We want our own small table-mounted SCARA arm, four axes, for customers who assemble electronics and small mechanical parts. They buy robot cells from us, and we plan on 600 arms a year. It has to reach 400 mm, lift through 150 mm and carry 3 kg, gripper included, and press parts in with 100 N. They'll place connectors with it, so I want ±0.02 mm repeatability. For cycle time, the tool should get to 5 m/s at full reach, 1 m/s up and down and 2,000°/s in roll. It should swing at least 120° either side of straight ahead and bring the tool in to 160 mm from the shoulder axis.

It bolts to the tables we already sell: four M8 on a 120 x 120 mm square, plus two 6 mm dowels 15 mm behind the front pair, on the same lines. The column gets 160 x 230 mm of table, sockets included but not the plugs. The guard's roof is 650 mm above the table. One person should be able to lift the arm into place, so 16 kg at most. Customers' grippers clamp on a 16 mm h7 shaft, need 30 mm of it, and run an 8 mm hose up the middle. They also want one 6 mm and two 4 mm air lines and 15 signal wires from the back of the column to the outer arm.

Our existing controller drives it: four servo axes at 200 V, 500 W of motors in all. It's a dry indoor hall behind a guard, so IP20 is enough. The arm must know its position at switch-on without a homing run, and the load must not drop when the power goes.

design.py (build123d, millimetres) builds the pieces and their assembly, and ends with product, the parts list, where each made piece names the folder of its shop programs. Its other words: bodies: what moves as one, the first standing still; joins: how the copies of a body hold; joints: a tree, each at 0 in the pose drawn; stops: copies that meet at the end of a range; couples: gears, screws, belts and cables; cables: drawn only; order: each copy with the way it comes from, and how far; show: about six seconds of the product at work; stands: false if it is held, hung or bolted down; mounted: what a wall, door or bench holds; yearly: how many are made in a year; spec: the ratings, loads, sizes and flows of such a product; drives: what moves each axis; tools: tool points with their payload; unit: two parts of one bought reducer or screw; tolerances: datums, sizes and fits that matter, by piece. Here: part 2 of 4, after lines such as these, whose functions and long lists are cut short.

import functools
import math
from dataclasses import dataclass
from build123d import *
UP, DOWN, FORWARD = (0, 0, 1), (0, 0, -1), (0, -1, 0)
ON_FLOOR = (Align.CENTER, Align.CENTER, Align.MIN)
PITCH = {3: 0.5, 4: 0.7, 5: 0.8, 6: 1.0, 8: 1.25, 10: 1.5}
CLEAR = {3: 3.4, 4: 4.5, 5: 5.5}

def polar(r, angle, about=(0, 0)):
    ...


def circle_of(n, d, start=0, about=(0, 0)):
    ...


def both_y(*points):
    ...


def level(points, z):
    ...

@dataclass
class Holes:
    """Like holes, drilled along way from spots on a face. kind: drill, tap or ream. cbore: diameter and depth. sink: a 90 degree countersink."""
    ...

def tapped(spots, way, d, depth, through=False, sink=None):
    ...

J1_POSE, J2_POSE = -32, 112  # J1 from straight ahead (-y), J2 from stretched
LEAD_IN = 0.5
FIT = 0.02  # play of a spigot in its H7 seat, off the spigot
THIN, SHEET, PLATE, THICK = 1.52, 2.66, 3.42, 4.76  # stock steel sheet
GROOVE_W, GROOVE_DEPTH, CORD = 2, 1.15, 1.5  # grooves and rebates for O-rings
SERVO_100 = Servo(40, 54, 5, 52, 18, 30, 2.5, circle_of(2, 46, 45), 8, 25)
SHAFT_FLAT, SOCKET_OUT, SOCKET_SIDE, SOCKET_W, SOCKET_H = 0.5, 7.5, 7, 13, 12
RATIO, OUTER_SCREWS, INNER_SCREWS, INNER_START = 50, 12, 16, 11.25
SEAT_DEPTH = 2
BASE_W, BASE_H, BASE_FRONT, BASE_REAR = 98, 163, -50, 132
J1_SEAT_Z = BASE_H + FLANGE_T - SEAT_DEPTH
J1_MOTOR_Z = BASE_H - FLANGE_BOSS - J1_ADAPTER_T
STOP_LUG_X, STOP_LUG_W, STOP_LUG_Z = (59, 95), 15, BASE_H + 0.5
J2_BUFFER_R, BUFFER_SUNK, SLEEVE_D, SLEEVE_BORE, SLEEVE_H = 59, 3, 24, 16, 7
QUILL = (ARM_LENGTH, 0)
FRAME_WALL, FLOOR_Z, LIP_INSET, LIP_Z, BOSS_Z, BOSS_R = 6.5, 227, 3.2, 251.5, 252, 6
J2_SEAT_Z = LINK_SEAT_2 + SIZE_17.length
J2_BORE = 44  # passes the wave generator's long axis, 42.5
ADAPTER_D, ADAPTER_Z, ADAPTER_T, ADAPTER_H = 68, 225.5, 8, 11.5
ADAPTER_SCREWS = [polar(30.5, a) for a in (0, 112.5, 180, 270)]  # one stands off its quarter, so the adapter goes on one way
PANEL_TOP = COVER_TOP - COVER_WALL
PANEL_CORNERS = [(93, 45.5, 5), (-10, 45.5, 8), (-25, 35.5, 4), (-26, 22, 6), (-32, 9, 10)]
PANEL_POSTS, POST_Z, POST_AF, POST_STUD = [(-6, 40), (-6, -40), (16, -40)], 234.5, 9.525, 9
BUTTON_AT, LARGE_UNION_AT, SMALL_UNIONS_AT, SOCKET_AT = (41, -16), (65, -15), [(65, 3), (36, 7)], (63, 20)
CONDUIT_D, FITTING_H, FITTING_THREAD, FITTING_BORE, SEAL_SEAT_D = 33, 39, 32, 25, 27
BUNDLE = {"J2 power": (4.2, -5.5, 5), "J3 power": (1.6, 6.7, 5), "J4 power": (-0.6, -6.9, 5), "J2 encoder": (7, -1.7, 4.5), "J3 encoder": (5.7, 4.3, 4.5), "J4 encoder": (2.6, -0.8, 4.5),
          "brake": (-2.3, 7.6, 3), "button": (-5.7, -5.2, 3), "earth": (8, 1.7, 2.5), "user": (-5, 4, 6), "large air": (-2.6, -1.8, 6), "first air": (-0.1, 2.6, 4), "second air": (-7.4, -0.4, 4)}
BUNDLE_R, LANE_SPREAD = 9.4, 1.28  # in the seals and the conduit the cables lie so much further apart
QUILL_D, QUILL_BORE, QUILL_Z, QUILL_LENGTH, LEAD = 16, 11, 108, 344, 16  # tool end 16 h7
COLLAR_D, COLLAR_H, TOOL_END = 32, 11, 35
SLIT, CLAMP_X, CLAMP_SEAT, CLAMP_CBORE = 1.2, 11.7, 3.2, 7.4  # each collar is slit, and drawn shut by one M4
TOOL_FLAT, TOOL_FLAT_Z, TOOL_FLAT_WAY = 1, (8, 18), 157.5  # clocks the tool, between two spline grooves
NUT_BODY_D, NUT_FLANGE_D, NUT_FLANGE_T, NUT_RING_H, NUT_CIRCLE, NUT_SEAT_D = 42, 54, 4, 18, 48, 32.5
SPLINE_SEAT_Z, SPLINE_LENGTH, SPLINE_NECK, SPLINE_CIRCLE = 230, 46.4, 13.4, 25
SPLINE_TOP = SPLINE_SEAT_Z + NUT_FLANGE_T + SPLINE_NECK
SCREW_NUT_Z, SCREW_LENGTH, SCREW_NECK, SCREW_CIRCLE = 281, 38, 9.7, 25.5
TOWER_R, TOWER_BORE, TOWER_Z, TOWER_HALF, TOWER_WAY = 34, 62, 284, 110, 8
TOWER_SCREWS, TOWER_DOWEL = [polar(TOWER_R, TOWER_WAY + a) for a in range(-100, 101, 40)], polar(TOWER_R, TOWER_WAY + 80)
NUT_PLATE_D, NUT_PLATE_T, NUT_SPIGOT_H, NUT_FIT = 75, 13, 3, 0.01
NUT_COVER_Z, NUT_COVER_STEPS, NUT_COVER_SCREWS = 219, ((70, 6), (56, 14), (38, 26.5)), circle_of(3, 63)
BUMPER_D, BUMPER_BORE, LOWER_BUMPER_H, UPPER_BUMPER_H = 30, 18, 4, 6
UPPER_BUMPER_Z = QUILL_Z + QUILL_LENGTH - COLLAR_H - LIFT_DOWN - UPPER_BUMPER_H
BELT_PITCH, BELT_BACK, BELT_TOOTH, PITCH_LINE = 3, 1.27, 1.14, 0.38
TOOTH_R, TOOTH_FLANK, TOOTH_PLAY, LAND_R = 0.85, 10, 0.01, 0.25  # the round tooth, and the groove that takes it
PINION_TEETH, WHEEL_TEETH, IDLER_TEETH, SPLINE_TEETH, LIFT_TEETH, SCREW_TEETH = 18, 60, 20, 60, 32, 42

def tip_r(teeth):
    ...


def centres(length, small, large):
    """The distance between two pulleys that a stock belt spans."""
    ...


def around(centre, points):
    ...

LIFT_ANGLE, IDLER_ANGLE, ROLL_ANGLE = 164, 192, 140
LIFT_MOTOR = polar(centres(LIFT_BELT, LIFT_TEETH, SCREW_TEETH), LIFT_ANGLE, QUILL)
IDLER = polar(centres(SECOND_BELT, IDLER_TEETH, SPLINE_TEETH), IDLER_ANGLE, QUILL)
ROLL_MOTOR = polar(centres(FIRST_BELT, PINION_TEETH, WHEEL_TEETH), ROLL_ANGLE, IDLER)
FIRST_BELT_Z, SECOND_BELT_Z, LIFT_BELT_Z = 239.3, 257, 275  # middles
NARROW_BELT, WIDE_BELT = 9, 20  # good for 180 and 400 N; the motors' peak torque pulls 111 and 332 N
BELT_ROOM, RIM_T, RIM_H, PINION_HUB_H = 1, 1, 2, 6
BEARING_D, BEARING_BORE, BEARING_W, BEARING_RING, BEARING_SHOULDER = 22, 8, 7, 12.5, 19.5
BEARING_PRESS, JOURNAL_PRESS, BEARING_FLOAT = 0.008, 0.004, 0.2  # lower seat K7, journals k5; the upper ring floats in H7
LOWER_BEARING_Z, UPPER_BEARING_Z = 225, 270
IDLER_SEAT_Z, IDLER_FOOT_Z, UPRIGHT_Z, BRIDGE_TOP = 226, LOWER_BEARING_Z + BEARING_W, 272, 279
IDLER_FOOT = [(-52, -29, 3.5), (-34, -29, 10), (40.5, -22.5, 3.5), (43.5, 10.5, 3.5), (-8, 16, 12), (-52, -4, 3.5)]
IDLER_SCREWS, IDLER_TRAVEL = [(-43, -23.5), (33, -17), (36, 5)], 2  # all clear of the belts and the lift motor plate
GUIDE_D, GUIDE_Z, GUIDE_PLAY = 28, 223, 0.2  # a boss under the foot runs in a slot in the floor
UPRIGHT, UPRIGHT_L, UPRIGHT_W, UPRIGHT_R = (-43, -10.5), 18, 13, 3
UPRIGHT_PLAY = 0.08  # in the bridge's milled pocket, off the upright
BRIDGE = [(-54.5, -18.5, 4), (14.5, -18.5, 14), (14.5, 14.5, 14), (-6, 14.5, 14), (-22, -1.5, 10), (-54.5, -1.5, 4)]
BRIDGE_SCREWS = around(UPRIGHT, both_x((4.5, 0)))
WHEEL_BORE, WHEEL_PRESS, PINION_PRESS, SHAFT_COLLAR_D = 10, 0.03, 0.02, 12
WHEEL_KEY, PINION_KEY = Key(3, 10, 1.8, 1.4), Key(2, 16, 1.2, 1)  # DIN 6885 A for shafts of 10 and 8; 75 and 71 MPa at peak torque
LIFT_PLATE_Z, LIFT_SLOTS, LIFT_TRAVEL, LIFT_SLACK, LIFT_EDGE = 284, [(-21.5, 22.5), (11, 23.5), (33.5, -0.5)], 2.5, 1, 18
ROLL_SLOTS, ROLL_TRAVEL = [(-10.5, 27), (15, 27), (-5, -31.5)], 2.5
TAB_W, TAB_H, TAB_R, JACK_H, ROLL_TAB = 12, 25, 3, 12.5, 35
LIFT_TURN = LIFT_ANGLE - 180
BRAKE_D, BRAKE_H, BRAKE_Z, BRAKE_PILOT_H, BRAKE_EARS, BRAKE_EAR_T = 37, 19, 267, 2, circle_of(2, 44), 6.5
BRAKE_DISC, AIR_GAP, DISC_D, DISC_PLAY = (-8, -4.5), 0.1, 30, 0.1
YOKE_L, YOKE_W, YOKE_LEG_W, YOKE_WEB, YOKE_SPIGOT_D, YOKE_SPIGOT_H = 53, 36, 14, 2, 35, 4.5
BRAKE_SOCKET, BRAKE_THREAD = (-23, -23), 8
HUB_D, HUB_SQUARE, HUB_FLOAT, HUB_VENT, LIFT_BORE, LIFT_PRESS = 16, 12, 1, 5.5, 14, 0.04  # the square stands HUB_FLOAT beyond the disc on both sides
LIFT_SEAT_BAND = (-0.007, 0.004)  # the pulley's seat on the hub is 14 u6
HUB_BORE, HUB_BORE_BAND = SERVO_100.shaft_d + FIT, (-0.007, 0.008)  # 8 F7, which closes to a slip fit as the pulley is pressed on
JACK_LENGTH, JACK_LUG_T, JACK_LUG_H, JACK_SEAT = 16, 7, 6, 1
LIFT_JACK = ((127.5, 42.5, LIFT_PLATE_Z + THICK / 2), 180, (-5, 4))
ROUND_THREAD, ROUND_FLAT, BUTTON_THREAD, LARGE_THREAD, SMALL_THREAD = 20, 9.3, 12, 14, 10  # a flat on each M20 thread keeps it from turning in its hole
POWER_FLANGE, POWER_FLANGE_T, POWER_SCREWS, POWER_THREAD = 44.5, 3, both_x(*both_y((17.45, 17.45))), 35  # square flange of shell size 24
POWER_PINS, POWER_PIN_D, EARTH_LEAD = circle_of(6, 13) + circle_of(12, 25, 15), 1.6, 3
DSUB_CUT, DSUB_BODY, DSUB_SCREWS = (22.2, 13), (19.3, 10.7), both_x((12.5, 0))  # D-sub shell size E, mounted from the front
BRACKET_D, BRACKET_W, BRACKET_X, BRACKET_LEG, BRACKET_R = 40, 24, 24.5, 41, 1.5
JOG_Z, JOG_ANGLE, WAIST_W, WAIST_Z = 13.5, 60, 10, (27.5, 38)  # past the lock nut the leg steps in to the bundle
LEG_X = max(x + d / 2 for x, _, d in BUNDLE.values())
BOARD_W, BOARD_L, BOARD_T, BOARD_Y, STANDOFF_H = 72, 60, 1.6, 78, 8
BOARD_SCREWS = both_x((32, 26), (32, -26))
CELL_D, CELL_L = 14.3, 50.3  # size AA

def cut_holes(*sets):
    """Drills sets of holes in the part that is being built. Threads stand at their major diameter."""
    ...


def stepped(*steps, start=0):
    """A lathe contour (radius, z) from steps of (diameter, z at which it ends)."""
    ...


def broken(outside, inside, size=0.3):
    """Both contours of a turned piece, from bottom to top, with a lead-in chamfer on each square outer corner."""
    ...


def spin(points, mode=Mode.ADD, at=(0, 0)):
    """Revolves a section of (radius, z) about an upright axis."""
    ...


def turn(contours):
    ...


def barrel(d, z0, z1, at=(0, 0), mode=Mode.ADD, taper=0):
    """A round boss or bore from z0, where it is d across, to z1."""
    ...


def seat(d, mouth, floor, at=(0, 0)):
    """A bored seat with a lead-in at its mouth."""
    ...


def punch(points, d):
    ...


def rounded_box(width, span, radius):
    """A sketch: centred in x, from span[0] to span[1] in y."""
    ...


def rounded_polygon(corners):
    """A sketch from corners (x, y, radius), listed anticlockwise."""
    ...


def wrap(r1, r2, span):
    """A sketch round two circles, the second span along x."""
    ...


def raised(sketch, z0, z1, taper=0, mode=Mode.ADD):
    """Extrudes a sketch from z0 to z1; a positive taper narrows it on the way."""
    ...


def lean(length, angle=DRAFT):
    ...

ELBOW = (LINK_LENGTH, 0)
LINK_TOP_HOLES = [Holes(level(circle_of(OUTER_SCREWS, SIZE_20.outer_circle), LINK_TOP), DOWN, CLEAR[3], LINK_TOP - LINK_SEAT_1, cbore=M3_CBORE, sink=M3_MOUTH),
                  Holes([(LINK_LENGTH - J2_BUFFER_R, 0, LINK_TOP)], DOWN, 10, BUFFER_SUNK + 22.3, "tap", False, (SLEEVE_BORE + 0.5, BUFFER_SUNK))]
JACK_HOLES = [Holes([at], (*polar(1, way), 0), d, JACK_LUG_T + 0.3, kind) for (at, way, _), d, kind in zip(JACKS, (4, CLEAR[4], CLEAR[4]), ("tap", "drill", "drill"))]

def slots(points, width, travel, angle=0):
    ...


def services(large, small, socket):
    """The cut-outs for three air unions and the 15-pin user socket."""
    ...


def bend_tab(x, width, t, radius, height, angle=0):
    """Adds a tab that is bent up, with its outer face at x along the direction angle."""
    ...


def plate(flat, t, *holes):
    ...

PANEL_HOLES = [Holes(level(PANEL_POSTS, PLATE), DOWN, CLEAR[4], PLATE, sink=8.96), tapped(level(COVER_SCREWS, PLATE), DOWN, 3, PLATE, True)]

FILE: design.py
def panel_flat():
    with BuildSketch() as flat:
        add(rounded_polygon(PANEL_CORNERS + [(x, -y, r) for x, y, r in PANEL_CORNERS[::-1]]))
        punch([(0, 0)], FITTING_THREAD + 0.4)
        punch([BUTTON_AT], BUTTON_THREAD + 0.3)
        services(LARGE_UNION_AT, SMALL_UNIONS_AT, SOCKET_AT)
    return flat.sketch


def make_user_panel():
    return plate(panel_flat(), PLATE, *PANEL_HOLES)


def bracket_flat():
    with BuildSketch() as flat:
        Circle(BRACKET_D / 2)
        Rectangle(BRACKET_X - THIN - BRACKET_R, BRACKET_W, align=(Align.MIN, Align.CENTER))
        punch([(0, 0)], FITTING_THREAD + 0.4)
    return flat.sketch


JOG_END = JOG_Z + (BRACKET_X - THIN - LEG_X) / math.tan(math.radians(JOG_ANGLE))


def make_cable_bracket():
    """Clamped under a conduit fitting's lock nut; two ties draw the harness against the waist of its leg."""
    inner, outer, mitre = BRACKET_R, BRACKET_R + THIN, lean(THIN, JOG_ANGLE / 2)
    side = rounded_polygon([(BRACKET_D / 2, 0, 0), (BRACKET_X, 0, outer), (BRACKET_X, JOG_Z, outer), (LEG_X + THIN, JOG_END, inner), (LEG_X + THIN, BRACKET_LEG, 0), (LEG_X, BRACKET_LEG, 0),
                            (LEG_X, JOG_END - mitre, outer), (BRACKET_X - THIN, JOG_Z - mitre, inner), (BRACKET_X - THIN, THIN, inner), (BRACKET_D / 2, THIN, 0)])
    with BuildPart() as bracket:
        extrude(bracket_flat(), THIN, dir=UP)
        extrude(Plane.XZ * side, BRACKET_W / 2, both=True)
        with Locations(*level(both_y((LEG_X, (BRACKET_W + WAIST_W) / 4)), WAIST_Z[0])):
            Box(3 * THIN, (BRACKET_W - WAIST_W) / 2, WAIST_Z[1] - WAIST_Z[0], align=ON_FLOOR, mode=Mode.SUBTRACT)
    return bracket.part


# Both motor plates slide in slots. One tension screw pushes the lift plate by its edge, one draws the roll plate by its tab
def flipped(points, angle):
    """Where points of a motor lie once it stands shaft down, turned by angle."""
    return [polar(math.hypot(x, y), angle - math.degrees(math.atan2(y, x))) for x, y in points]


SOCKETS_TOWARD = -90
LIFT_PLATE_HOLES = [tapped(level(flipped(SERVO_100.screws, SOCKETS_TOWARD + LIFT_TURN), THICK), DOWN, 4, THICK, True), tapped(level(flipped(BRAKE_EARS, LIFT_TURN), THICK), DOWN, 3, THICK, True)]
ROLL_PLATE_HOLES = [tapped(level(flipped(SERVO_100.screws, SOCKETS_TOWARD), THICK), DOWN, 4, THICK, True),
                    tapped([(*polar(ROLL_TAB, ROLL_ANGLE), JACK_H)], (*polar(-1, ROLL_ANGLE), 0), 4, THICK, True)]


def lift_plate_flat():
    with BuildSketch() as flat:
        add(rounded_polygon([(38.5, -5.5, 3), (41, 5, 3), (26, 15.5, 3), (LIFT_EDGE, 15.5, 1), (LIFT_EDGE, 28.5, 5), (-30, 28.5, 3), (-30, -30, 4), (-16, -30, 4), (-12, -25, 3), (14, -25, 3)]))
        punch([(0, 0)], YOKE_SPIGOT_D + 0.3)
        punch([BRAKE_SOCKET], BRAKE_THREAD + 0.3)
        slots(around((-LIFT_SLACK, 0), LIFT_SLOTS), CLEAR[4], LIFT_TRAVEL)
    return flat.sketch


def make_lift_motor_plate():
    return plate(lift_plate_flat(), THICK, *LIFT_PLATE_HOLES)


def roll_plate_flat():
    root, tab = ROLL_TAB - THICK - TAB_R, TAB_W / 2
    neck = [(root + 6, -tab - 2.5, 2), (root - 3, -tab - 2.5, 0), (root - 3, -tab, 0), (root, -tab, 0), (root, tab, 0), (root - 3, tab, 0)]
    with BuildSketch() as flat:
        add(rounded_polygon([(22.5, -20, 3), (22.5, 33.3, 3), (-15.4, 33.3, 2), *[(*polar(v, ROLL_ANGLE + 90, polar(u, ROLL_ANGLE)), r) for u, v, r in neck],
                             (-21, -22, 3), (-11, -38.2, 3), (3, -38.2, 3)]))
        punch([(0, 0)], SERVO_100.pilot_d + 0.2)
        slots(ROLL_SLOTS, CLEAR[4], ROLL_TRAVEL, ROLL_ANGLE)
    return flat.sketch


def make_roll_motor_plate():
    with BuildPart() as part:
        extrude(roll_plate_flat(), THICK, dir=UP)
        bend_tab(ROLL_TAB, TAB_W, THICK, TAB_R, TAB_H, ROLL_ANGLE)
        cut_holes(*ROLL_PLATE_HOLES)
    return part.part


def make_battery_board():  # the bare board
    with BuildPart() as board:
        extrude(rounded_box(BOARD_W, (-BOARD_L / 2, BOARD_L / 2), 2), BOARD_T)
        cut_holes(Holes(level(BOARD_SCREWS, BOARD_T), DOWN, 3.2, BOARD_T))
    return board.part


# ================================================================ turned pieces (z = 0 is the lower face)
def turned(contours, *holes):
    with BuildPart() as part:
        turn(contours)
        if holes:
            cut_holes(*holes)
    return part.part


def radial(d, r, z, bore, angles=(0, 90)):
    """Tapped holes for set screws, from radius r into the bore."""
    return [tapped([(*polar(r, a), z)], (*polar(-1, a), 0), d, r - bore / 2 + 0.8, True) for a in angles]


ADAPTER_CONTOURS = broken(stepped((J2_BORE - FIT, 0), (ADAPTER_D - 0.5, ADAPTER_T), (SERVO_100.corner_d, ADAPTER_H), start=-3), stepped((SERVO_100.pilot_d, ADAPTER_H), start=-3), LEAD_IN)
ADAPTER_HOLES = [Holes(level(ADAPTER_SCREWS, ADAPTER_T), DOWN, CLEAR[3], ADAPTER_T), tapped(level(flipped(SERVO_100.screws, SOCKETS_TOWARD), ADAPTER_H), DOWN, 4, 8.1)]


def make_j2_adapter():  # lies above the grease; spigot and motor pilot take liquid sealant
    return turned(ADAPTER_CONTOURS, *ADAPTER_HOLES)


# The nut plate is a bell over the screw nut. It centres the nut's ring on the tower's bore, and its roof carries the upper bumper, which so stands still.
NUT_PLATE_SEAT = round(SCREW_NUT_Z + SCREW_NECK + NUT_FLANGE_T - TOWER_Z, 2)
BELL_D, BELL_Z, BELL_SHOULDER, NECK_D, ROOF_Z, ROOF_BORE, BUMPER_SEAT = 56, 22, (23, 28.5), 38, SCREW_NUT_Z + SCREW_LENGTH + 1 - TOWER_Z, 20, UPPER_BUMPER_Z - TOWER_Z
NUT_PLATE_CONTOURS = broken(
    [*stepped((TOWER_BORE - NUT_FIT, 0), (NUT_PLATE_D, NUT_PLATE_T), (BELL_D, BELL_Z), start=-NUT_SPIGOT_H), BELL_SHOULDER, *stepped((NECK_D, BUMPER_SEAT + 1.5), start=BELL_SHOULDER[1])],
    stepped((NUT_FLANGE_D + 0.6, NUT_PLATE_SEAT), (NUT_BODY_D, NUT_PLATE_SEAT + NUT_RING_H - NUT_FLANGE_T + 0.5), (NUT_SEAT_D + 1, ROOF_Z), (ROOF_BORE, BUMPER_SEAT),
            (BUMPER_D + 0.1, BUMPER_SEAT + 1.5), start=-NUT_SPIGOT_H), LEAD_IN)
NUT_PLATE_HOLES = [Holes(level(TOWER_SCREWS, NUT_PLATE_T), DOWN, CLEAR[3], NUT_PLATE_T), tapped(level(circle_of(6, NUT_CIRCLE, 30), NUT_PLATE_SEAT), UP, 3, 6.8),
                   Holes([(*TOWER_DOWEL, NUT_PLATE_T)], DOWN, 3.03, NUT_PLATE_T, "ream")]


def make_nut_plate():
    return turned(NUT_PLATE_CONTOURS, *NUT_PLATE_HOLES)


NUT_COVER_H = NUT_COVER_STEPS[-1][1]
NUT_COVER_CONTOURS = broken(stepped((NUT_COVER_STEPS[2][0], NUT_COVER_H - NUT_COVER_STEPS[1][1]), (NUT_COVER_STEPS[1][0], NUT_COVER_H - NUT_COVER_STEPS[0][1]), (NUT_COVER_STEPS[0][0], NUT_COVER_H)),
                            stepped((COLLAR_D + 2.5, 16), (NUT_BODY_D + 0.2, NUT_COVER_H)), 0.8)
NUT_COVER_HOLES = [Holes(level(NUT_COVER_SCREWS, NUT_COVER_H), DOWN, CLEAR[3], NUT_COVER_STEPS[0][1])]


def make_nut_cover():
    return turned(NUT_COVER_CONTOURS, *NUT_COVER_HOLES)


COLLAR_CONTOURS = broken(stepped((COLLAR_D, COLLAR_H)), stepped((QUILL_D + 0.03, COLLAR_H)), LEAD_IN)
COLLAR_HOLES = [Holes([(CLAMP_X, CLAMP_SEAT, COLLAR_H / 2)], FORWARD, CLEAR[4], CLAMP_SEAT - SLIT / 2), tapped([(CLAMP_X, CLAMP_SEAT, COLLAR_H / 2)], FORWARD, 4, COLLAR_D / 2, True)]


def clamp_notch():
    """The seat of the screw's head, which runs out through the rim."""
    with BuildSketch(Plane.XZ.offset(-CLAMP_SEAT)) as notch:
        with Locations((CLAMP_X + CLAMP_CBORE / 2, COLLAR_H / 2)):
            SlotCenterToCenter(CLAMP_CBORE, CLAMP_CBORE)
    return notch.sketch


def make_stop_collar():
    with BuildPart() as collar:
        turn(COLLAR_CONTOURS)
        Box(COLLAR_D, SLIT, COLLAR_H, align=(Align.MIN, Align.CENTER, Align.MIN), mode=Mode.SUBTRACT)
        extrude(clamp_notch(), COLLAR_D / 2, dir=(0, 1, 0), mode=Mode.SUBTRACT)
        cut_holes(*COLLAR_HOLES)
    return collar.part


def post_holes(length):
    return tapped([(0, 0, length)], DOWN, 4, 9)


def post(length):
    """A hexagon post: M5 stud below z = 0, M4 thread on top"""
    with BuildPart() as part:
        with BuildSketch():
            RegularPolygon(POST_AF / 2, 6, major_radius=False)
        extrude(amount=length)
        spin([(0, -POST_STUD), (2, -POST_STUD), (2.5, 0.5 - POST_STUD), (2.5, -1.5), (1.9, -1.5), (1.9, 0), (0, 0)])
        cut_holes(post_holes(length))
    return part.part


PANEL_POST_L, MOTOR_POST_L = round(PANEL_TOP - PLATE - POST_Z, 2), LIFT_PLATE_Z - BOSS_Z


def make_panel_post():
    return post(PANEL_POST_L)


def make_motor_post():
    return post(MOTOR_POST_L)


YOKE_H = LIFT_PLATE_Z - BRAKE_Z + BRAKE_PILOT_H
YOKE_HOLES = Holes(level(BRAKE_EARS, 0), UP, CLEAR[3], YOKE_H)


def yoke_plan():
    """An oval flange round the two screws."""
    ear = BRAKE_EARS[0][0]
    with BuildSketch() as plan:
        with PolarLocations(0, 2):
            add(wrap(YOKE_W / 2, YOKE_L / 2 - ear, ear))
    return plan.sketch


def make_brake_yoke():  # its two legs stand on the brake's ears, and the lift belt passes beside them
    with BuildPart() as yoke:
        raised(yoke_plan(), 0, YOKE_H)
        barrel(YOKE_SPIGOT_D, YOKE_H, YOKE_H + YOKE_SPIGOT_H)
        seat(BRAKE_D, 0, YOKE_H - YOKE_WEB)
        seat(SERVO_100.pilot_d, YOKE_H + YOKE_SPIGOT_H, YOKE_H - YOKE_WEB)
        with Locations(*level(both_y((0, (YOKE_LEG_W + BRAKE_D) / 2)), 0)):
            Box(YOKE_L, BRAKE_D, YOKE_H - YOKE_WEB, align=ON_FLOOR, mode=Mode.SUBTRACT)
        cut_holes(YOKE_HOLES)
    return yoke.part


def pulley_h(belt_w):
    """Over the flanges of a small pulley."""
    return belt_w + BELT_ROOM + 2 * RIM_T


HUB_Z, HUB_SQUARE_H = BRAKE_Z + BRAKE_DISC[0] - HUB_FLOAT, BRAKE_DISC[1] - BRAKE_DISC[0] + 2 * HUB_FLOAT
HUB_SHOULDER, HUB_H = (LIFT_BELT_Z + s * pulley_h(NARROW_BELT) / 2 - HUB_Z for s in (-1, 1))
HUB_FLOOR = round(LIFT_PLATE_Z + THICK - SERVO_100.shaft - HUB_Z, 2)
HUB_CONTOURS = broken(stepped((HUB_D, HUB_SHOULDER), (LIFT_BORE + LIFT_PRESS, HUB_H)), stepped((HUB_VENT, HUB_FLOOR), (HUB_BORE, HUB_H)))
HUB_HOLES = radial(3, HUB_D / 2, (HUB_SQUARE_H + HUB_SHOULDER) / 2, SERVO_100.shaft_d)
HUB_FITS = [{"at": [d / 2, 0, LIFT_BELT_Z - HUB_Z], "size": list(band), "ra": 0.8} for d, band in ((LIFT_BORE + LIFT_PRESS, LIFT_SEAT_BAND), (HUB_BORE, HUB_BORE_BAND))]


def make_brake_hub():  # the floor of its bore stops on the shaft's end; the square drives the brake's disc, and the lift pulley is pressed on the sleeve
    with BuildPart() as hub:
        turn(HUB_CONTOURS)
        with BuildSketch():
            Circle(HUB_D)
            Rectangle(HUB_SQUARE, HUB_SQUARE, mode=Mode.SUBTRACT)
        extrude(amount=HUB_SQUARE_H, mode=Mode.SUBTRACT)
        cut_holes(*HUB_HOLES)
    return hub.part


# ================================================================ the J4 idler (on its axis, z as in the arm)
HOUSING_HOLES = [tapped(level(BRIDGE_SCREWS, UPRIGHT_Z), DOWN, 4, 10.1), tapped([(UPRIGHT[0] - UPRIGHT_L / 2, UPRIGHT[1], SECOND_BELT_Z)], (1, 0, 0), 4, 11)]
BRIDGE_HOLES = Holes(level(BRIDGE_SCREWS, UPRIGHT_Z), UP, CLEAR[4], BRIDGE_TOP - UPRIGHT_Z)
BRIDGE_SEAT_Z = UPPER_BEARING_Z + BEARING_W + BEARING_FLOAT


def upright_plan(play=0):
    with BuildSketch() as plan:
        with Locations(UPRIGHT):
            RectangleRounded(UPRIGHT_L - play, UPRIGHT_W - play, UPRIGHT_R)
    return plan.sketch


def make_idler_housing():  # its tension screw draws the upright at the height of the second belt
    with BuildPart() as housing:
        raised(rounded_polygon(IDLER_FOOT), IDLER_SEAT_Z, IDLER_FOOT_Z)
        raised(upright_plan(UPRIGHT_PLAY), IDLER_FOOT_Z, UPRIGHT_Z)
        barrel(GUIDE_D, IDLER_SEAT_Z, GUIDE_Z + GUIDE_PLAY)
        seat(BEARING_D - BEARING_PRESS, IDLER_FOOT_Z, LOWER_BEARING_Z)
        barrel(BEARING_SHOULDER, GUIDE_Z, LOWER_BEARING_Z, mode=Mode.SUBTRACT)
        with BuildSketch(Plane.XY.offset(IDLER_SEAT_Z)):
            with Locations(*IDLER_SCREWS):
                SlotCenterToCenter(2 * IDLER_TRAVEL, CLEAR[4])
        extrude(amount=IDLER_FOOT_Z - IDLER_SEAT_Z, mode=Mode.SUBTRACT)
        cut_holes(*HOUSING_HOLES)
    return housing.part


def make_idler_bridge():  # its pocket fits over the upright, and it settles on its bearing while the belts are slack; it lifts off to change them
    with BuildPart() as bridge:
        raised(rounded_polygon(BRIDGE), UPPER_BEARING_Z, BRIDGE_TOP)
        raised(upright_plan(), UPPER_BEARING_Z, UPRIGHT_Z, mode=Mode.SUBTRACT)
        seat(BEARING_D, UPPER_BEARING_Z, BRIDGE_SEAT_Z)
        barrel(BEARING_SHOULDER, BRIDGE_SEAT_Z, BRIDGE_TOP, mode=Mode.SUBTRACT)
        cut_holes(BRIDGE_HOLES)
    return bridge.part


IDLER_PINION_Z, IDLER_PINION_TOP = (SECOND_BELT_Z + s * pulley_h(WIDE_BELT) / 2 for s in (-1, 1))
WHEEL_Z = IDLER_FOOT_Z + 1.5
WHEEL_H = 2 * (FIRST_BELT_Z - WHEEL_Z)
SHAFT_STEPS = [(BEARING_BORE + JOURNAL_PRESS, IDLER_FOOT_Z), (SHAFT_COLLAR_D, WHEEL_Z), (WHEEL_BORE + WHEEL_PRESS, IDLER_PINION_Z), (BEARING_BORE + PINION_PRESS, IDLER_PINION_TOP),
               (BEARING_BORE + JOURNAL_PRESS, UPPER_BEARING_Z + BEARING_W)]
KEY_SEATS = [(key, bore / 2 - key.in_shaft, z) for key, bore, z in ((WHEEL_KEY, WHEEL_BORE, FIRST_BELT_Z), (PINION_KEY, BEARING_BORE, SECOND_BELT_Z))]  # key, floor and middle
IDLER_SPACER_SIZES = (SHAFT_COLLAR_D, BEARING_BORE + 0.1, UPPER_BEARING_Z - IDLER_PINION_TOP)


def shaft_contours(steps):
    return broken(stepped(*steps, start=LOWER_BEARING_Z), stepped((0, steps[-1][1]), start=LOWER_BEARING_Z))


def seated_key(key, floor, z):
    with BuildPart() as part:
        with BuildSketch(Plane.YZ.offset(floor)):
            with Locations((0, z)):
                SlotOverall(key.length, key.w, rotation=90)
        extrude(amount=key.w)
    return part.part


def keyway(key, bore, z0, z1):
    with Locations((0, 0, z0)):
        Box(bore / 2 + key.in_hub, key.w, z1 - z0, align=(Align.MIN, Align.CENTER, Align.MIN), mode=Mode.SUBTRACT)


def make_idler_shaft():  # both pulleys are keyed and pressed on
    keys = [seated_key(*at) for at in KEY_SEATS]
    with BuildPart() as shaft:
        turn(shaft_contours(SHAFT_STEPS))
        add(keys, mode=Mode.SUBTRACT)
    return shaft.part


def make_idler_spacer():
    return ring(*IDLER_SPACER_SIZES)


# ================================================================ toothed pulleys and belts
def belt_tooth(play=0):
    """A sketch of one tooth that points to -x from the belt's land on x = 0, and runs on into its back."""
    centre, r = (TOOTH_R - BELT_TOOTH, 0), TOOTH_R + play
    nose = [polar(r, 180 + a, centre) for a in (TOOTH_FLANK - 90, 0, 90 - TOOTH_FLANK)]
    with BuildSketch() as tooth:
        with BuildLine():
            ThreePointArc(*nose)
            Polyline(nose[2], polar(1, -TOOTH_FLANK, nose[2]), polar(1, TOOTH_FLANK, nose[0]), nose[0])
        make_face()
    return tooth.sketch


def toothed(teeth):
    """A sketch of a 3GT pulley: round grooves between rounded lands."""
    r, step, tooth = tip_r(teeth), 360 / teeth, belt_tooth(TOOTH_PLAY)
    with BuildSketch() as notched:
        Circle(r)
        add(Pos(r, 0) * tooth, mode=Mode.SUBTRACT)
        fillet(notched.vertices().group_by(Axis.X)[-1], LAND_R)
    *groove, rest = notched.edges().sort_by(SortBy.LENGTH)
    mouth = math.degrees(math.asin(abs((rest @ 0).Y) / r))
    land = Edge.make_three_point_arc(*[polar(r, a) for a in (mouth, step / 2, step - mouth)])
    with BuildSketch() as section:
        add(Face(Wire([edge.rotate(Axis.Z, k * step) for k in range(teeth) for edge in (*groove, land)])))
    return section.sketch


def stock_pulley(teeth, belt_w, bore, hub=0, key=None):
    """A catalogue pulley with two flanges, its middle at z = 0. A hub stands above the teeth and takes two set screws."""
    section, half = toothed(teeth), pulley_h(belt_w) / 2
    with BuildPart() as part:
        extrude(section, half - RIM_T, both=True)
        for s in (1, -1):
            barrel(2 * (tip_r(teeth) + RIM_H), s * (half - RIM_T), s * half)
        if hub:
            barrel(HUB_D, half, half + hub)
            cut_holes(*PINION_HOLES)
        barrel(bore, -half, half + hub, mode=Mode.SUBTRACT)
        if key:
            keyway(key, bore, -half, half)
    return part.part


PINION_HOLES = radial(3, HUB_D / 2, (pulley_h(NARROW_BELT) + PINION_HUB_H) / 2, SERVO_100.shaft_d)


def pulley(teeth, contours, *holes):
    """A length of toothed pulley bar, turned to its contours; these lie outside the teeth but for the lead-ins."""
    section = toothed(teeth)
    with BuildPart() as part:
        turn(contours)
        extrude(section, contours[0][-1][1], dir=UP, mode=Mode.INTERSECT)
        if holes:
            cut_holes(*holes)
    return part.part


def rim(teeth, h, below=(1.4, 1), above=(1.4, 1)):
    """A large pulley's outer contour. Its lead-ins begin so far under the tips, and are so long."""
    r = round(tip_r(teeth), 2)
    return [(r - below[0], 0), (r + 0.2, below[1]), (r + 0.2, h - above[1]), (r - above[0], h)]


def pulley_contours(outside, *bores):
    return broken(outside, stepped(*bores))


WHEEL_CONTOURS = pulley_contours(rim(WHEEL_TEETH, WHEEL_H), (WHEEL_BORE, WHEEL_H))


def make_idler_pulley():
    blank = pulley(WHEEL_TEETH, WHEEL_CONTOURS)
    with BuildPart() as wheel:
        add(blank)
        keyway(WHEEL_KEY, WHEEL_BORE, 0, WHEEL_H)
    return wheel.part


PULLEY_WEB, PULLEY_BORE = 6, 18
SPLINE_PULLEY_Z = SPLINE_TOP - SEAT_DEPTH

SPLINE_PULLEY_H = round(SECOND_BELT_Z + WIDE_BELT / 2 + 1.5 - SPLINE_PULLEY_Z, 2)
SPLINE_PULLEY_CONTOURS = pulley_contours(rim(SPLINE_TEETH, SPLINE_PULLEY_H), (NUT_SEAT_D, SEAT_DEPTH), (PULLEY_BORE, SEAT_DEPTH + PULLEY_WEB), (42, SPLINE_PULLEY_H))
SPLINE_PULLEY_HOLES = Holes(level(circle_of(4, SPLINE_CIRCLE, 45), SEAT_DEPTH + PULLEY_WEB), DOWN, CLEAR[3], PULLEY_WEB)


def make_spline_pulley():
    return pulley(SPLINE_TEETH, SPLINE_PULLEY_CONTOURS, SPLINE_PULLEY_HOLES)


# The slack lift belt lies on the spline pulley's rim; the screw pulley's cone enters it there as the quill goes in.
SCREW_PULLEY_CONE = (2.7, 5)
SCREW_PULLEY_Z = SPLINE_PULLEY_Z + SPLINE_PULLEY_H - SCREW_PULLEY_CONE[1]
SCREW_PULLEY_H = round(SCREW_NUT_Z + SEAT_DEPTH - SCREW_PULLEY_Z, 2)
SCREW_PULLEY_WEB = SCREW_PULLEY_H - SEAT_DEPTH - PULLEY_WEB
SCREW_PULLEY_CONTOURS = pulley_contours(rim(SCREW_TEETH, SCREW_PULLEY_H, SCREW_PULLEY_CONE), (31.6, SCREW_PULLEY_WEB), (PULLEY_BORE, SCREW_PULLEY_H - SEAT_DEPTH), (NUT_SEAT_D, SCREW_PULLEY_H))
SCREW_PULLEY_HOLES = Holes(level(circle_of(4, SCREW_CIRCLE, 45), SCREW_PULLEY_WEB), UP, CLEAR[3], PULLEY_WEB)


def make_screw_pulley():
    return pulley(SCREW_TEETH, SCREW_PULLEY_CONTOURS, SCREW_PULLEY_HOLES)


def belt(large, small, length, width):
    """The large pulley on the origin, the small one along +x, the middle at z = 0. Teeth are drawn on the free spans only"""
    r1, r2, span, tooth = tip_r(large), tip_r(small), centres(length, small, large), belt_tooth()
    angle, free = math.degrees(math.acos((r1 - r2) / span)), math.sqrt(span ** 2 - (r1 - r2) ** 2)
    first, last = (math.sqrt(2 * r * BELT_TOOTH) + 1.5 for r in (r1, r2))
    with BuildPart() as part:
        with BuildSketch():
            add(wrap(r1 + BELT_BACK, r2 + BELT_BACK, span))
            add(wrap(r1, r2, span), mode=Mode.SUBTRACT)
            for side in (1, -1):
                run = [polar(first + k * BELT_PITCH, side * (angle - 90), polar(r1, side * angle)) for k in range(int((free - first - last) / BELT_PITCH) + 1)]
                with Locations(*[Location(at, side * angle) for at in run]):
                    add(tooth)
        extrude(amount=width / 2, both=True)
    return part.part


# ================================================================ urethane buffers, cut from tube
def ring(outer, bore, h):
    with BuildPart() as part:
        with BuildSketch():
            Circle(outer / 2)
            Circle(bore / 2, mode=Mode.SUBTRACT)
        extrude(amount=h)
    return part.part


SLEEVE_GRIP = 1


def make_stop_sleeve():
    return ring(SLEEVE_D, SLEEVE_BORE - SLEEVE_GRIP, SLEEVE_H)


def make_lower_bumper():
    return ring(BUMPER_D, BUMPER_BORE, LOWER_BUMPER_H)


def make_upper_bumper():
    return ring(BUMPER_D, BUMPER_BORE, UPPER_BUMPER_H)


# ================================================================ bought units
def hexagon(af, z0, z1, mode=Mode.ADD, crown=0):
    with BuildSketch(mode=Mode.PRIVATE) as sketch:
        RegularPolygon(af / 2, 6, major_radius=False)
    solid = Solid.extrude(Pos(0, 0, z0) * sketch.face(), (0, 0, z1 - z0))
    if crown:
        r = af / math.sqrt(3)
        solid &= Solid.revolve(Face(Wire.make_polygon([(0, 0, z0), (r + 1, 0, z0), (r + 1, 0, z1 - 0.58 * (r + 1 - af / 2) - 0.1), (af / 2 - 0.17, 0, z1), (0, 0, z1)])), 360, Axis.Z)
    add(solid, mode=mode)


def servo_section(s, relieved):
    with BuildSketch() as sketch:
        Rectangle(s.square, s.square)
        Circle(s.corner_d / 2, mode=Mode.INTERSECT)
        if relieved:  # the corners are cut back for the screws' heads and the key
            with PolarLocations(math.hypot(*s.screws[0]) + 4, 4, 45):
                SlotCenterToCenter(8, 8.4, mode=Mode.SUBTRACT)
    return sketch.sketch


def servo_socket(s, encoder):
    """The middle of a motor's keyed power or encoder socket."""
    return Vector(s.square / 2 + SOCKET_OUT / 2, SOCKET_SIDE if encoder else -SOCKET_SIDE, -s.body - (s.encoder / 2 if encoder else -8))


def add_socket(s, encoder):
    with Locations(servo_socket(s, encoder) - Vector(0.5, 0, 0)):
        Box(SOCKET_OUT + 1, SOCKET_W, SOCKET_H)


def servo_case(s):  # the shaft points to +z from the flange at z = 0
    with BuildPart() as case:
        raised(servo_section(s, False), 0, -s.flange_t)
        raised(servo_section(s, True), -s.flange_t, -s.body)
        spin([(0, 0), (s.pilot_d / 2 - FIT / 2, 0), (s.pilot_d / 2 - FIT / 2, s.pilot_h - 0.4), (s.pilot_d / 2 - 0.4, s.pilot_h), (0, s.pilot_h)])
        add_socket(s, False)
        barrel(s.shaft_d + 0.05, s.pilot_h, -s.body, mode=Mode.SUBTRACT)
        barrel(s.square / 2 + 0.6, -10, 8 - s.body, mode=Mode.SUBTRACT)
        cut_holes(Holes(level(s.screws, 0), DOWN, CLEAR[4], s.flange_t))
    return case.part


def cut_flats(d, z0, z1):
    """Two flats at right angles, for set screws."""
    with Locations((0, 0, z0)):
        with PolarLocations(d - SHAFT_FLAT, 2, 0, 180):
            Box(d, d, z1 - z0, align=ON_FLOOR, mode=Mode.SUBTRACT)


def servo_rotor(s):
    with BuildPart() as rotor:
        turn(broken(stepped((s.shaft_d, 8.05 - s.body), (s.square / 2, -10.05), (s.shaft_d, s.shaft), start=0.5 - s.body), [(0, 0.5 - s.body), (0, s.shaft)]))
        cut_flats(s.shaft_d, s.pilot_h + 2, s.shaft)
    return rotor.part


def servo_encoder(s):
    with BuildPart() as cap:
        raised(servo_section(s, True), -s.body, 2 - s.body - s.encoder)
        barrel(s.square - 6, 2 - s.body - s.encoder, -s.body - s.encoder, taper=20)
        add_socket(s, True)
    return cap.part


def reducer_holes(size):
    return (tapped(level(circle_of(INNER_SCREWS, size.inner_circle, INNER_START), 0), UP, 3, 9.5),
            tapped(level(circle_of(OUTER_SCREWS, size.outer_circle), size.length), DOWN, 3, 9.5))


def circular_spline(size):  # with the inner ring of the crossed roller bearing
    teeth, r, top = size.wave_d / 2 + 1.2, (size.spigot_d - FIT) / 2, size.length - 4
    with BuildPart() as part:
        spin([(teeth, 0), (r - 0.4, 0), (r, 0.4), (r, 18), (r + 3, 21), (r, 24), (r, top), (teeth + 1.5, top), (teeth + 1.5, 13), (teeth, 13)])
        cut_holes(reducer_holes(size)[0])
    return part.part


def flexspline(size):  # the hat, with the outer ring of the crossed roller bearing
    cup, r, outer, top = size.wave_d / 2 + 0.04, size.spigot_d / 2 + 0.03, (size.outer_d - FIT) / 2, size.length
    brim = size.large_seal / 2 - 2.5
    with BuildPart() as part:
        spin([(cup, 0.5), (cup + 1.1, 0.5), (cup + 1.1, 11), (cup + 0.6, 12), (cup + 0.6, top - 2), (brim, top - 2), (brim, top - 3), (r, top - 3), (r, 24.02), (r + 3.02, 21), (r, 17.98),
              (r, 11.5), (outer, 11.5), (outer, top - 0.4), (outer - 0.4, top), (brim, top), (brim, top - 1.4), (cup, top - 1.4)])
        cut_holes(reducer_holes(size)[1])
    return part.part


def wave_screws(size):
    return radial(4, size.servo.shaft_d / 2 + 6, sum(size.hub) / 2, size.servo.shaft_d)


def wave_generator(size):  # an elliptical cam in a thin ball bearing, drawn round
    with BuildPart() as part:
        turn(tube_between(size.wave_d, size.servo.shaft_d, 1, 9))
        barrel(size.servo.shaft_d + 12, *size.hub)
        barrel(size.servo.shaft_d, min(size.hub[0], 1), max(size.hub[1], 9), mode=Mode.SUBTRACT)
        cut_holes(*wave_screws(size))
    return part.part


def tube_between(outer, bore, z0, z1):
    return broken(stepped((outer, z1), start=z0), stepped((bore, z1), start=z0))


SPLINE_GROOVES, BALL_R, BALL_AT = 4, 1.2, 8.4


def make_quill():
    """Hollow shaft with one screw groove, which stops above the tool end, four spline grooves, and a flat for the tool."""
    start = TOOL_END + COLLAR_H + 3
    turns = int((QUILL_LENGTH - COLLAR_H - start) / LEAD)
    with BuildPart() as quill:
        turn(broken(stepped((QUILL_D, QUILL_LENGTH)), stepped((QUILL_BORE, QUILL_LENGTH)), LEAD_IN))
        path = Edge.make_helix(LEAD, LEAD, BALL_AT)
        groove = Solid.sweep(Face(Wire.make_circle(BALL_R, Plane(path @ 0, z_dir=path % 0))), path, is_frenet=True)
        for k in range(turns):
            add(Pos(0, 0, start + k * LEAD) * groove, mode=Mode.SUBTRACT)
        for at in circle_of(SPLINE_GROOVES, 2 * BALL_AT + 0.4, 22.5):
            barrel(2 * BALL_R, 0, QUILL_LENGTH, at, Mode.SUBTRACT)
        with Locations(Location((*polar(QUILL_D - TOOL_FLAT, TOOL_FLAT_WAY), TOOL_FLAT_Z[0]), (0, 0, TOOL_FLAT_WAY))):
            Box(QUILL_D, QUILL_D, TOOL_FLAT_Z[1] - TOOL_FLAT_Z[0], align=ON_FLOOR, mode=Mode.SUBTRACT)
    return quill.part


def nut_holes(circle):
    return tapped(level(circle_of(4, circle, 45), 0), DOWN, 3, 7.5)


def quill_nut(length, neck, circle, splined):
    """The turning part of a nut: the pulley's seat at z = 0, the body below it"""
    r, race = (NUT_SEAT_D - FIT) / 2, -neck - NUT_RING_H / 2
    with BuildPart() as nut:
        spin([(QUILL_D / 2 + 0.03, 0), (r - 0.4, 0), (r, -0.4), (r, race + 2), (r + 2, race), (r, race - 2), (r, 0.4 - length), (r - 0.4, -length), (QUILL_D / 2 + 0.03, -length)])
        if splined:  # the rows of balls that run in the spline grooves
            for at in circle_of(SPLINE_GROOVES, 2 * BALL_AT + 0.4, 22.5):
                barrel(2 * BALL_R - 0.06, -4, 4 - length, at)
        cut_holes(nut_holes(circle))
    return nut.part


def nut_ring_holes(neck):
    return Holes(level(circle_of(6, NUT_CIRCLE, 30), -neck), DOWN, CLEAR[3], NUT_FLANGE_T)


def nut_ring(neck):
    """The flanged outer ring of a nut's support bearing"""
    r, race, body, flange = NUT_SEAT_D / 2 + 0.03, -neck - NUT_RING_H / 2, (NUT_BODY_D - FIT) / 2, (NUT_FLANGE_D - FIT) / 2
    with BuildPart() as part:
        spin([(r, -neck), (flange - 0.3, -neck), (flange, -neck - 0.3), (flange, -neck - NUT_FLANGE_T), (body, -neck - NUT_FLANGE_T), (body, 0.4 - neck - NUT_RING_H), (body - 0.4, -neck - NUT_RING_H),
              (r, -neck - NUT_RING_H), (r, race - 2.02), (r + 2.02, race), (r, race + 2.02)])
        cut_holes(nut_ring_holes(neck))
    return part.part


BRAKE_HOLES = Holes(level(BRAKE_EARS, -BRAKE_PILOT_H - BRAKE_EAR_T), UP, CLEAR[3], BRAKE_EAR_T)


def make_brake_body():  # hangs below z = 0; above its ears the body is the pilot
    with BuildPart() as brake:
        turn(broken(stepped((BRAKE_D - FIT, 0), start=-BRAKE_H), stepped((0, -12), (HUB_D + 2, 0), start=-BRAKE_H)))
        with BuildSketch(Plane.XY.offset(-BRAKE_PILOT_H)):
            SlotCenterToCenter(math.dist(*BRAKE_EARS), 8)
            Circle(BRAKE_D / 2 - 1, mode=Mode.SUBTRACT)
        extrude(amount=-BRAKE_EAR_T)
        barrel(DISC_D + 1, BRAKE_DISC[0] - AIR_GAP / 2, BRAKE_DISC[1] + AIR_GAP / 2, mode=Mode.SUBTRACT)
        cut_holes(BRAKE_HOLES)
    return brake.part


def make_brake_disc():  # slides on the hub's square, and so finds its own place in the air gap
    with BuildPart() as disc:
        barrel(DISC_D, *BRAKE_DISC)
        Box(HUB_SQUARE + DISC_PLAY, HUB_SQUARE + DISC_PLAY, 2 * BRAKE_H, mode=Mode.SUBTRACT)
    return disc.part


# Panel parts: z = 0 is the panel's outer face.
FITTING_TAIL, UNION_TAIL, CONNECTOR_TAIL, SOCKET_TAIL, SEAL_L = 11, 12, 14, 8, 10
HEADER_L, PLUG_L, BUTTON_HEADER_D, USER_HEADER = 5, 10, 9, (16.5, 8)  # behind button and user sockets a keyed header takes the harness's plug
PLUG_PRESS, RING_GRIP, RING_PLUG_END = 0.04, 6, 25
BRAKE_SOCKET_TAIL, BRAKE_PLUG_Z = 8.5, (3, 9, 22)
HOLDER_TAIL, HOLDER_NECK, HOLDER_THREAD, HOLDER_END = 12, (2.5, 7), 18, 44


def make_conduit_fitting():
    with BuildPart() as fitting:
        hexagon(44, 0, 10, crown=1)
        spin([(0, -FITTING_TAIL), (FITTING_THREAD / 2, -FITTING_TAIL), (FITTING_THREAD / 2, 1), (20, 1), (20, 13.5), (22, 13.5), (22.5, 14.5), (22.5, 29), (19, 33), (17.5, 33), (17.5, FITTING_H - 1), (16.7, FITTING_H), (0, FITTING_H)])
        barrel(FITTING_BORE, -FITTING_TAIL, FITTING_H, mode=Mode.SUBTRACT)
        seat(SEAL_SEAT_D, -FITTING_TAIL, SEAL_L - FITTING_TAIL)
        barrel(CONDUIT_D + 0.4, 15, FITTING_H, mode=Mode.SUBTRACT)
    return fitting.part


def make_cable_seal():  # closes the fitting's bore, against a shoulder; drawn without the slits that let the cables in
    with BuildPart() as seal:
        with BuildSketch():
            Circle(SEAL_SEAT_D / 2 + 0.5)
            for x, y, d in BUNDLE.values():
                punch([(LANE_SPREAD * x, LANE_SPREAD * y)], d)
        extrude(amount=SEAL_L / 2, both=True)
    return seal.part


def lock_nut(thread, af, h):
    with BuildPart() as nut:
        hexagon(af, 0, h, crown=1)
        barrel(thread, 0, h, mode=Mode.SUBTRACT)
    return nut.part


def union(thread, af, tube_d, h):
    """A push-in bulkhead union."""
    with BuildPart() as part:
        hexagon(af, 0, 3.5, crown=1)
        body, release = tube_d + 7, tube_d + 5.5
        turn((stepped((thread, 1), (body, h - 5), (tube_d + 3, h - 2.5), (release, h), start=-UNION_TAIL), stepped((tube_d, -4), (tube_d - 1.5, 4), (tube_d, h), start=-UNION_TAIL)))
    return part.part


def make_release_button():
    with BuildPart() as button:
        turn(broken(stepped((BUTTON_THREAD, 0), (16.5, 6), (13, 7.5), (14.5, 11), start=-CONNECTOR_TAIL), [(0, -CONNECTOR_TAIL), (0, 11)], 0.6))
        barrel(BUTTON_HEADER_D, -CONNECTOR_TAIL, -CONNECTOR_TAIL - HEADER_L)
    return button.part


def make_button_plug():
    end = -CONNECTOR_TAIL - PLUG_L
    return turned(broken(stepped((BUTTON_THREAD, -CONNECTOR_TAIL), start=end), stepped((0, -CONNECTOR_TAIL - HEADER_L), (BUTTON_HEADER_D - PLUG_PRESS, -CONNECTOR_TAIL), start=end)))


def block(size, radius):
    return rounded_box(size[0], (-size[1] / 2, size[1] / 2), radius)


def make_user_plug():
    with BuildPart() as plug:
        raised(block(DSUB_BODY, 2), -SOCKET_TAIL, -SOCKET_TAIL - PLUG_L)
        raised(block([size - PLUG_PRESS for size in USER_HEADER], 1), -SOCKET_TAIL, -SOCKET_TAIL - HEADER_L, mode=Mode.SUBTRACT)
    return plug.part


def make_user_socket():
    with BuildPart() as socket:
        raised(rounded_box(30.8, (-6.25, 6.25), 1), 0, 1)
        raised(rounded_polygon([(-7.6, -4, 2), (7.6, -4, 2), (9, 4, 2), (-9, 4, 2)]), 1, 7)
        raised(block(DSUB_BODY, 2), 0, -SOCKET_TAIL)
        raised(block(USER_HEADER, 1), -SOCKET_TAIL, -SOCKET_TAIL - HEADER_L)
        contacts = [(2.29 * (k - 2) + 0.57 * (-1) ** row, 1.98 * (row - 1)) for row in range(3) for k in range(5)]
        cut_holes(Holes(level(DSUB_SCREWS, 1), DOWN, 3.1, 1), Holes(level(contacts, 7), DOWN, 1, 4))
    return socket.part


def make_jack_screw():
    with BuildPart() as screw:
        hexagon(5, 0, 4.5)
        barrel(3, 0, -SOCKET_TAIL)
        barrel(2.5, 4.5, 1, mode=Mode.SUBTRACT)
    return screw.part


def cut_thread_flat():
    with Locations((0, ROUND_FLAT, 0)):
        Box(ROUND_THREAD, ROUND_THREAD, CONNECTOR_TAIL, align=(Align.CENTER, Align.MIN, Align.MAX), mode=Mode.SUBTRACT)


def add_contacts(pins, d, cavity_d, floor, tip):
    """The pins of a round connector, and the key in its shell."""
    with Locations((0, cavity_d / 2 - 0.3, floor)):
        Box(2, 2, tip + 2 - floor, align=ON_FLOOR)
    for at in pins:
        barrel(d, floor, tip, at)


def make_signal_connector():
    with BuildPart() as part:
        turn(broken(stepped((ROUND_THREAD, 1), (23, 22), start=-CONNECTOR_TAIL), stepped((0, 12), (19, 22), start=-CONNECTOR_TAIL)))
        hexagon(24, 0, 4, crown=1)
        cut_thread_flat()
        add_contacts(circle_of(12, 13, 15) + circle_of(5, 6), 1, 19, 12, 18)
    return part.part


def make_power_connector():
    with BuildPart() as part:
        turn(broken(stepped((POWER_THREAD, 1), (38, 20), start=-CONNECTOR_TAIL), stepped((0, 6), (33, 20), start=-CONNECTOR_TAIL)))
        raised(block((POWER_FLANGE, POWER_FLANGE), 4), 0, POWER_FLANGE_T)
        add_contacts(POWER_PINS, POWER_PIN_D, 33, 6, 14)
        barrel(POWER_PIN_D, 6, 14 + EARTH_LEAD)
        cut_holes(Holes(level(POWER_SCREWS, POWER_FLANGE_T), DOWN, CLEAR[3], POWER_FLANGE_T))
    return part.part


def screwed_plug(d, thread, mouth, floor, end):
    """A keyed plug whose coupling ring screws on a thread from mouth to floor"""
    with BuildPart() as plug:
        barrel(d, mouth, floor + (floor - mouth) / 2)
        barrel(0.88 * d, floor, end)
        barrel(thread, mouth, floor, mode=Mode.SUBTRACT)
    return plug.part


def make_brake_socket():  # on the brake's own lead
    with BuildPart() as socket:
        hexagon(10, 0, BRAKE_PLUG_Z[0] - 0.5, crown=1)
        barrel(BRAKE_THREAD, -BRAKE_SOCKET_TAIL, BRAKE_PLUG_Z[1])
    return socket.part


TIE_W, TIE_T, LUG_T, LUG_L, PLUG_H = 4.8, 1.2, 0.8, 13, 8
TIES_Z = (WAIST_Z[0] + 0.3, WAIST_Z[1] - 0.3 - TIE_W)


def make_cable_tie():  # drawn tight round bundle and waist, in the bracket's coordinates
    x, y = LEG_X + THIN, WAIST_W / 2
    leaves = math.degrees(math.atan2(y, x) + math.acos(BUNDLE_R / math.hypot(x, y)))
    with BuildSketch() as held:
        with BuildLine():
            ThreePointArc(*[polar(BUNDLE_R, a) for a in (leaves, 180, -leaves)])
            Polyline(polar(BUNDLE_R, -leaves), (x, -y), (x, y), polar(BUNDLE_R, leaves))
        make_face()
    with BuildPart() as tie:
        raised(offset(held.sketch, TIE_T, mode=Mode.PRIVATE), 0, TIE_W)
        raised(held.sketch, 0, TIE_W, mode=Mode.SUBTRACT)
        with Locations((x + 3, 0, 0)):
            Box(4, 6, TIE_W, align=ON_FLOOR)
    return tie.part


def make_earth_lug():
    with BuildPart() as lug:
        barrel(8, 0, LUG_T)
        with Locations((LUG_L - 5, 0, 0)):
            Box(10, 4, LUG_T, align=ON_FLOOR)
        with Locations((LUG_L - 3, 0, 0)):
            Box(6, 4, 4, align=ON_FLOOR)
        barrel(4.3, 0, LUG_T, mode=Mode.SUBTRACT)
    return lug.part


def board_connector(length, width):  # header with its keyed plug
    with BuildPart() as part:
        Box(length, width, PLUG_H, align=ON_FLOOR)
        with Locations((0, width / 2, 3)):
            Box(length / 3, 1.6, PLUG_H - 3, align=ON_FLOOR)
    return part.part


HOLDER_FLOOR, CELL_SPRING_H, CAP_CONTACT_H = 2 - HOLDER_END, 4, 2.5
CELL_FLOOR = HOLDER_FLOOR + CELL_SPRING_H
CAP_ROOF = CELL_FLOOR + CELL_L + CAP_CONTACT_H


def make_cell_holder():  # a closed tube through the rear plate: the cell is changed from outside, with no tool and nothing opened
    outside = stepped((HOLDER_THREAD, -HOLDER_TAIL), (ROUND_THREAD, 0), (25, HOLDER_NECK[0] - 0.5), (HOLDER_THREAD, HOLDER_NECK[1]), start=-HOLDER_END)
    with BuildPart() as holder:
        turn(broken(outside, stepped((0, HOLDER_FLOOR), (CELL_D + 0.5, HOLDER_NECK[1]), start=-HOLDER_END)))
        cut_thread_flat()
    return holder.part


def make_holder_contact():  # a conical coil, 8 high when free, drawn as a plain cone
    return turned(([(6, HOLDER_FLOOR), (3.5, CELL_FLOOR)], [(5.3, HOLDER_FLOOR), (2.8, CELL_FLOOR)]))


def make_cell_cap():
    return turned(broken(stepped((23, CAP_ROOF + 2), start=HOLDER_NECK[0]), stepped((HOLDER_THREAD, CAP_ROOF), (0, CAP_ROOF + 2), start=HOLDER_NECK[0])))


def make_cap_contact():  # the strip that leads from it to the holder's terminal is left out
    tip = CAP_ROOF - CAP_CONTACT_H
    return turned((stepped((5, CAP_ROOF - 0.5), (HOLDER_THREAD, CAP_ROOF), start=tip), stepped((0, CAP_ROOF), start=tip)))


def make_cell():  # size AA
    with BuildPart() as cell:
        turn((stepped((CELL_D, CELL_L - 1.2), (5.1, CELL_L)), [(0, 0), (0, CELL_L)]))
    return cell.part


# ---------------------------------------------------------------- standard parts
def screw(d, length, head, socket, top):
    with BuildPart() as part:
        tip = 0.6 * min(PITCH[d], 1)
        spin([(0, -length), (d / 2 - tip, -length), (d / 2, tip - length), *head, (0, top)])
        hexagon(socket, top, top - 0.5 * d, Mode.SUBTRACT)
    return part.part


def cap_screw(d, length):
    r, key = {3: (2.75, 2.5), 4: (3.5, 3), 8: (6.5, 6), 10: (8, 8)}[d]
    return screw(d, length, [(d / 2, 0), (r, 0), (r, 0.9 * d), (0.9 * r, d)], key, d)


def button_screw(d, length):
    r, h, key = {3: (2.85, 1.65, 2), 4: (3.8, 2.2, 2.5)}[d]
    return screw(d, length, [(d / 2, 0), (r, 0), (r, 0.15 * h), (0.9 * r, 0.4 * h), (0.7 * r, 0.75 * h), (0.42 * r, h)], key, h)


def sunk_screw(d, length):
    return screw(d, length, [(d / 2, -0.62 * d), (1.12 * d, 0)], {3: 2, 4: 2.5}[d], 0)


def set_screw(d, length):
    return screw(d, length, [(d / 2, 0)], d / 2, 0)


def o_ring(bore):
    with BuildPart() as part:
        Torus((bore + CORD) / 2, CORD / 2)
    return part.part


def make_earth_stud():  # self-clinching
    with BuildPart() as stud:
        spin([(0, 0), (2, 0), (2, 9.52), (1.55, 10), (0, 10)])
    return stud.part


def dowel(d, length):
    return turned(broken(stepped((d, length)), [(0, 0), (0, length)], d / 10))


# ================================================================ where everything stands
BASE = Location()
LINK = Rot(0, 0, J1_POSE - 90)
ARM = LINK * Pos(ELBOW) * Rot(0, 0, J2_POSE)
FLIP = Rot(180, 0, 0)


def heads(frame, holes, rise=0):
    """Screws whose heads bear at these holes, rise above the face."""
    down = (holes.cbore[1] if holes.cbore else 0) - rise
    return [frame * Plane(Vector(spot) + Vector(holes.way) * down, z_dir=-Vector(holes.way)).location for spot in holes.spots]


def standing(frame, points, z, turned_by=Location()):
    return [frame * Pos(x, y, z) * turned_by for x, y in points]


def set_screws(frame, holes, tip, length):
    """Set screws with their tips at radius tip."""
    return [at for h in holes for at in heads(frame, h, tip + length - math.hypot(*h.spots[0][:2]))]


def hanging(frame, z):
    return frame * Pos(0, 0, z) * Rot(0, 0, SOCKETS_TOWARD) * FLIP


def toward(a, b, z):
    return ARM * Location((*a, z), (0, 0, math.degrees(math.atan2(b[1] - a[1], b[0] - a[0]))))


FLANGE_AT = Pos(0, 0, BASE_H)
J1_MOTOR_AT = Pos(0, 0, J1_MOTOR_Z) * Rot(0, 0, 90)
J1_SPLINE_AT, J1_FLEX_AT, J1_WAVE_AT = Pos(0, 0, J1_SEAT_Z), LINK * Pos(0, 0, J1_SEAT_Z), Pos(0, 0, J1_SEAT_Z) * Rot(0, 0, 90)
J2_SPLINE_AT, J2_FLEX_AT, J2_WAVE_AT = ARM * Pos(0, 0, J2_SEAT_Z) * FLIP, LINK * Pos(*ELBOW, J2_SEAT_Z) * FLIP, hanging(ARM, J2_SEAT_Z)
ADAPTER_AT = ARM * Pos(0, 0, ADAPTER_Z)
LIFT_AT, ROLL_AT = ARM * Pos(*LIFT_MOTOR, LIFT_PLATE_Z), ARM * Pos(*ROLL_MOTOR, BOSS_Z)
SMALL_MOTORS = [hanging(ADAPTER_AT, ADAPTER_H), hanging(LIFT_AT * Rot(0, 0, LIFT_TURN), THICK), hanging(ROLL_AT, THICK)]  # J2, J3, J4
SHOE_AT, BUFFER_AT = LINK * Pos(0, 0, STOP_LUG_Z), heads(LINK, LINK_TOP_HOLES[1])[0]

# Hubs on a hanging motor are turned so that their set screws meet the shaft's flats.
LIFT_ROTOR_TURN = 45  # the hub's set screws face the gaps between the yoke's legs
LIFT_PULLEY_AT = ARM * Pos(*LIFT_MOTOR, LIFT_BELT_Z) * Rot(0, 0, SOCKETS_TOWARD + LIFT_TURN + LIFT_ROTOR_TURN - 90)
HUB_AT = LIFT_PULLEY_AT * Pos(0, 0, HUB_Z - LIFT_BELT_Z)
PINION_AT = ARM * Pos(*ROLL_MOTOR, FIRST_BELT_Z) * Rot(0, 0, SOCKETS_TOWARD - 90)
BRAKE_AT, BRAKE_SOCKET_AT = ARM * Pos(*LIFT_MOTOR, BRAKE_Z) * Rot(0, 0, LIFT_TURN), LIFT_AT * Pos(*BRAKE_SOCKET, THICK)
IDLER_AT = ARM * Pos(*IDLER, 0)
BEARINGS = [IDLER_AT * Pos(0, 0, z) for z in (LOWER_BEARING_Z, UPPER_BEARING_Z)]
SLOT_SCREWS = standing(LIFT_AT, LIFT_SLOTS, THICK) + standing(ROLL_AT, ROLL_SLOTS, THICK)
FOOT_SCREWS = standing(IDLER_AT, IDLER_SCREWS, IDLER_FOOT_Z)
LIFT_JACK_OUT = LIFT_MOTOR[0] + LIFT_EDGE + JACK_LENGTH - LIFT_JACK[0][0]
JACK_SCREWS = [at for holes, out in zip(JACK_HOLES, (LIFT_JACK_OUT, 0, 0)) for at in heads(ARM, holes, out)]

ON_QUILL = ARM * Pos(QUILL)
QUILL_TURN = Rot(0, 0, -43)
SPLINE_AT, SCREW_AT = ON_QUILL * Pos(0, 0, SPLINE_TOP), ON_QUILL * Pos(0, 0, SCREW_NUT_Z) * FLIP
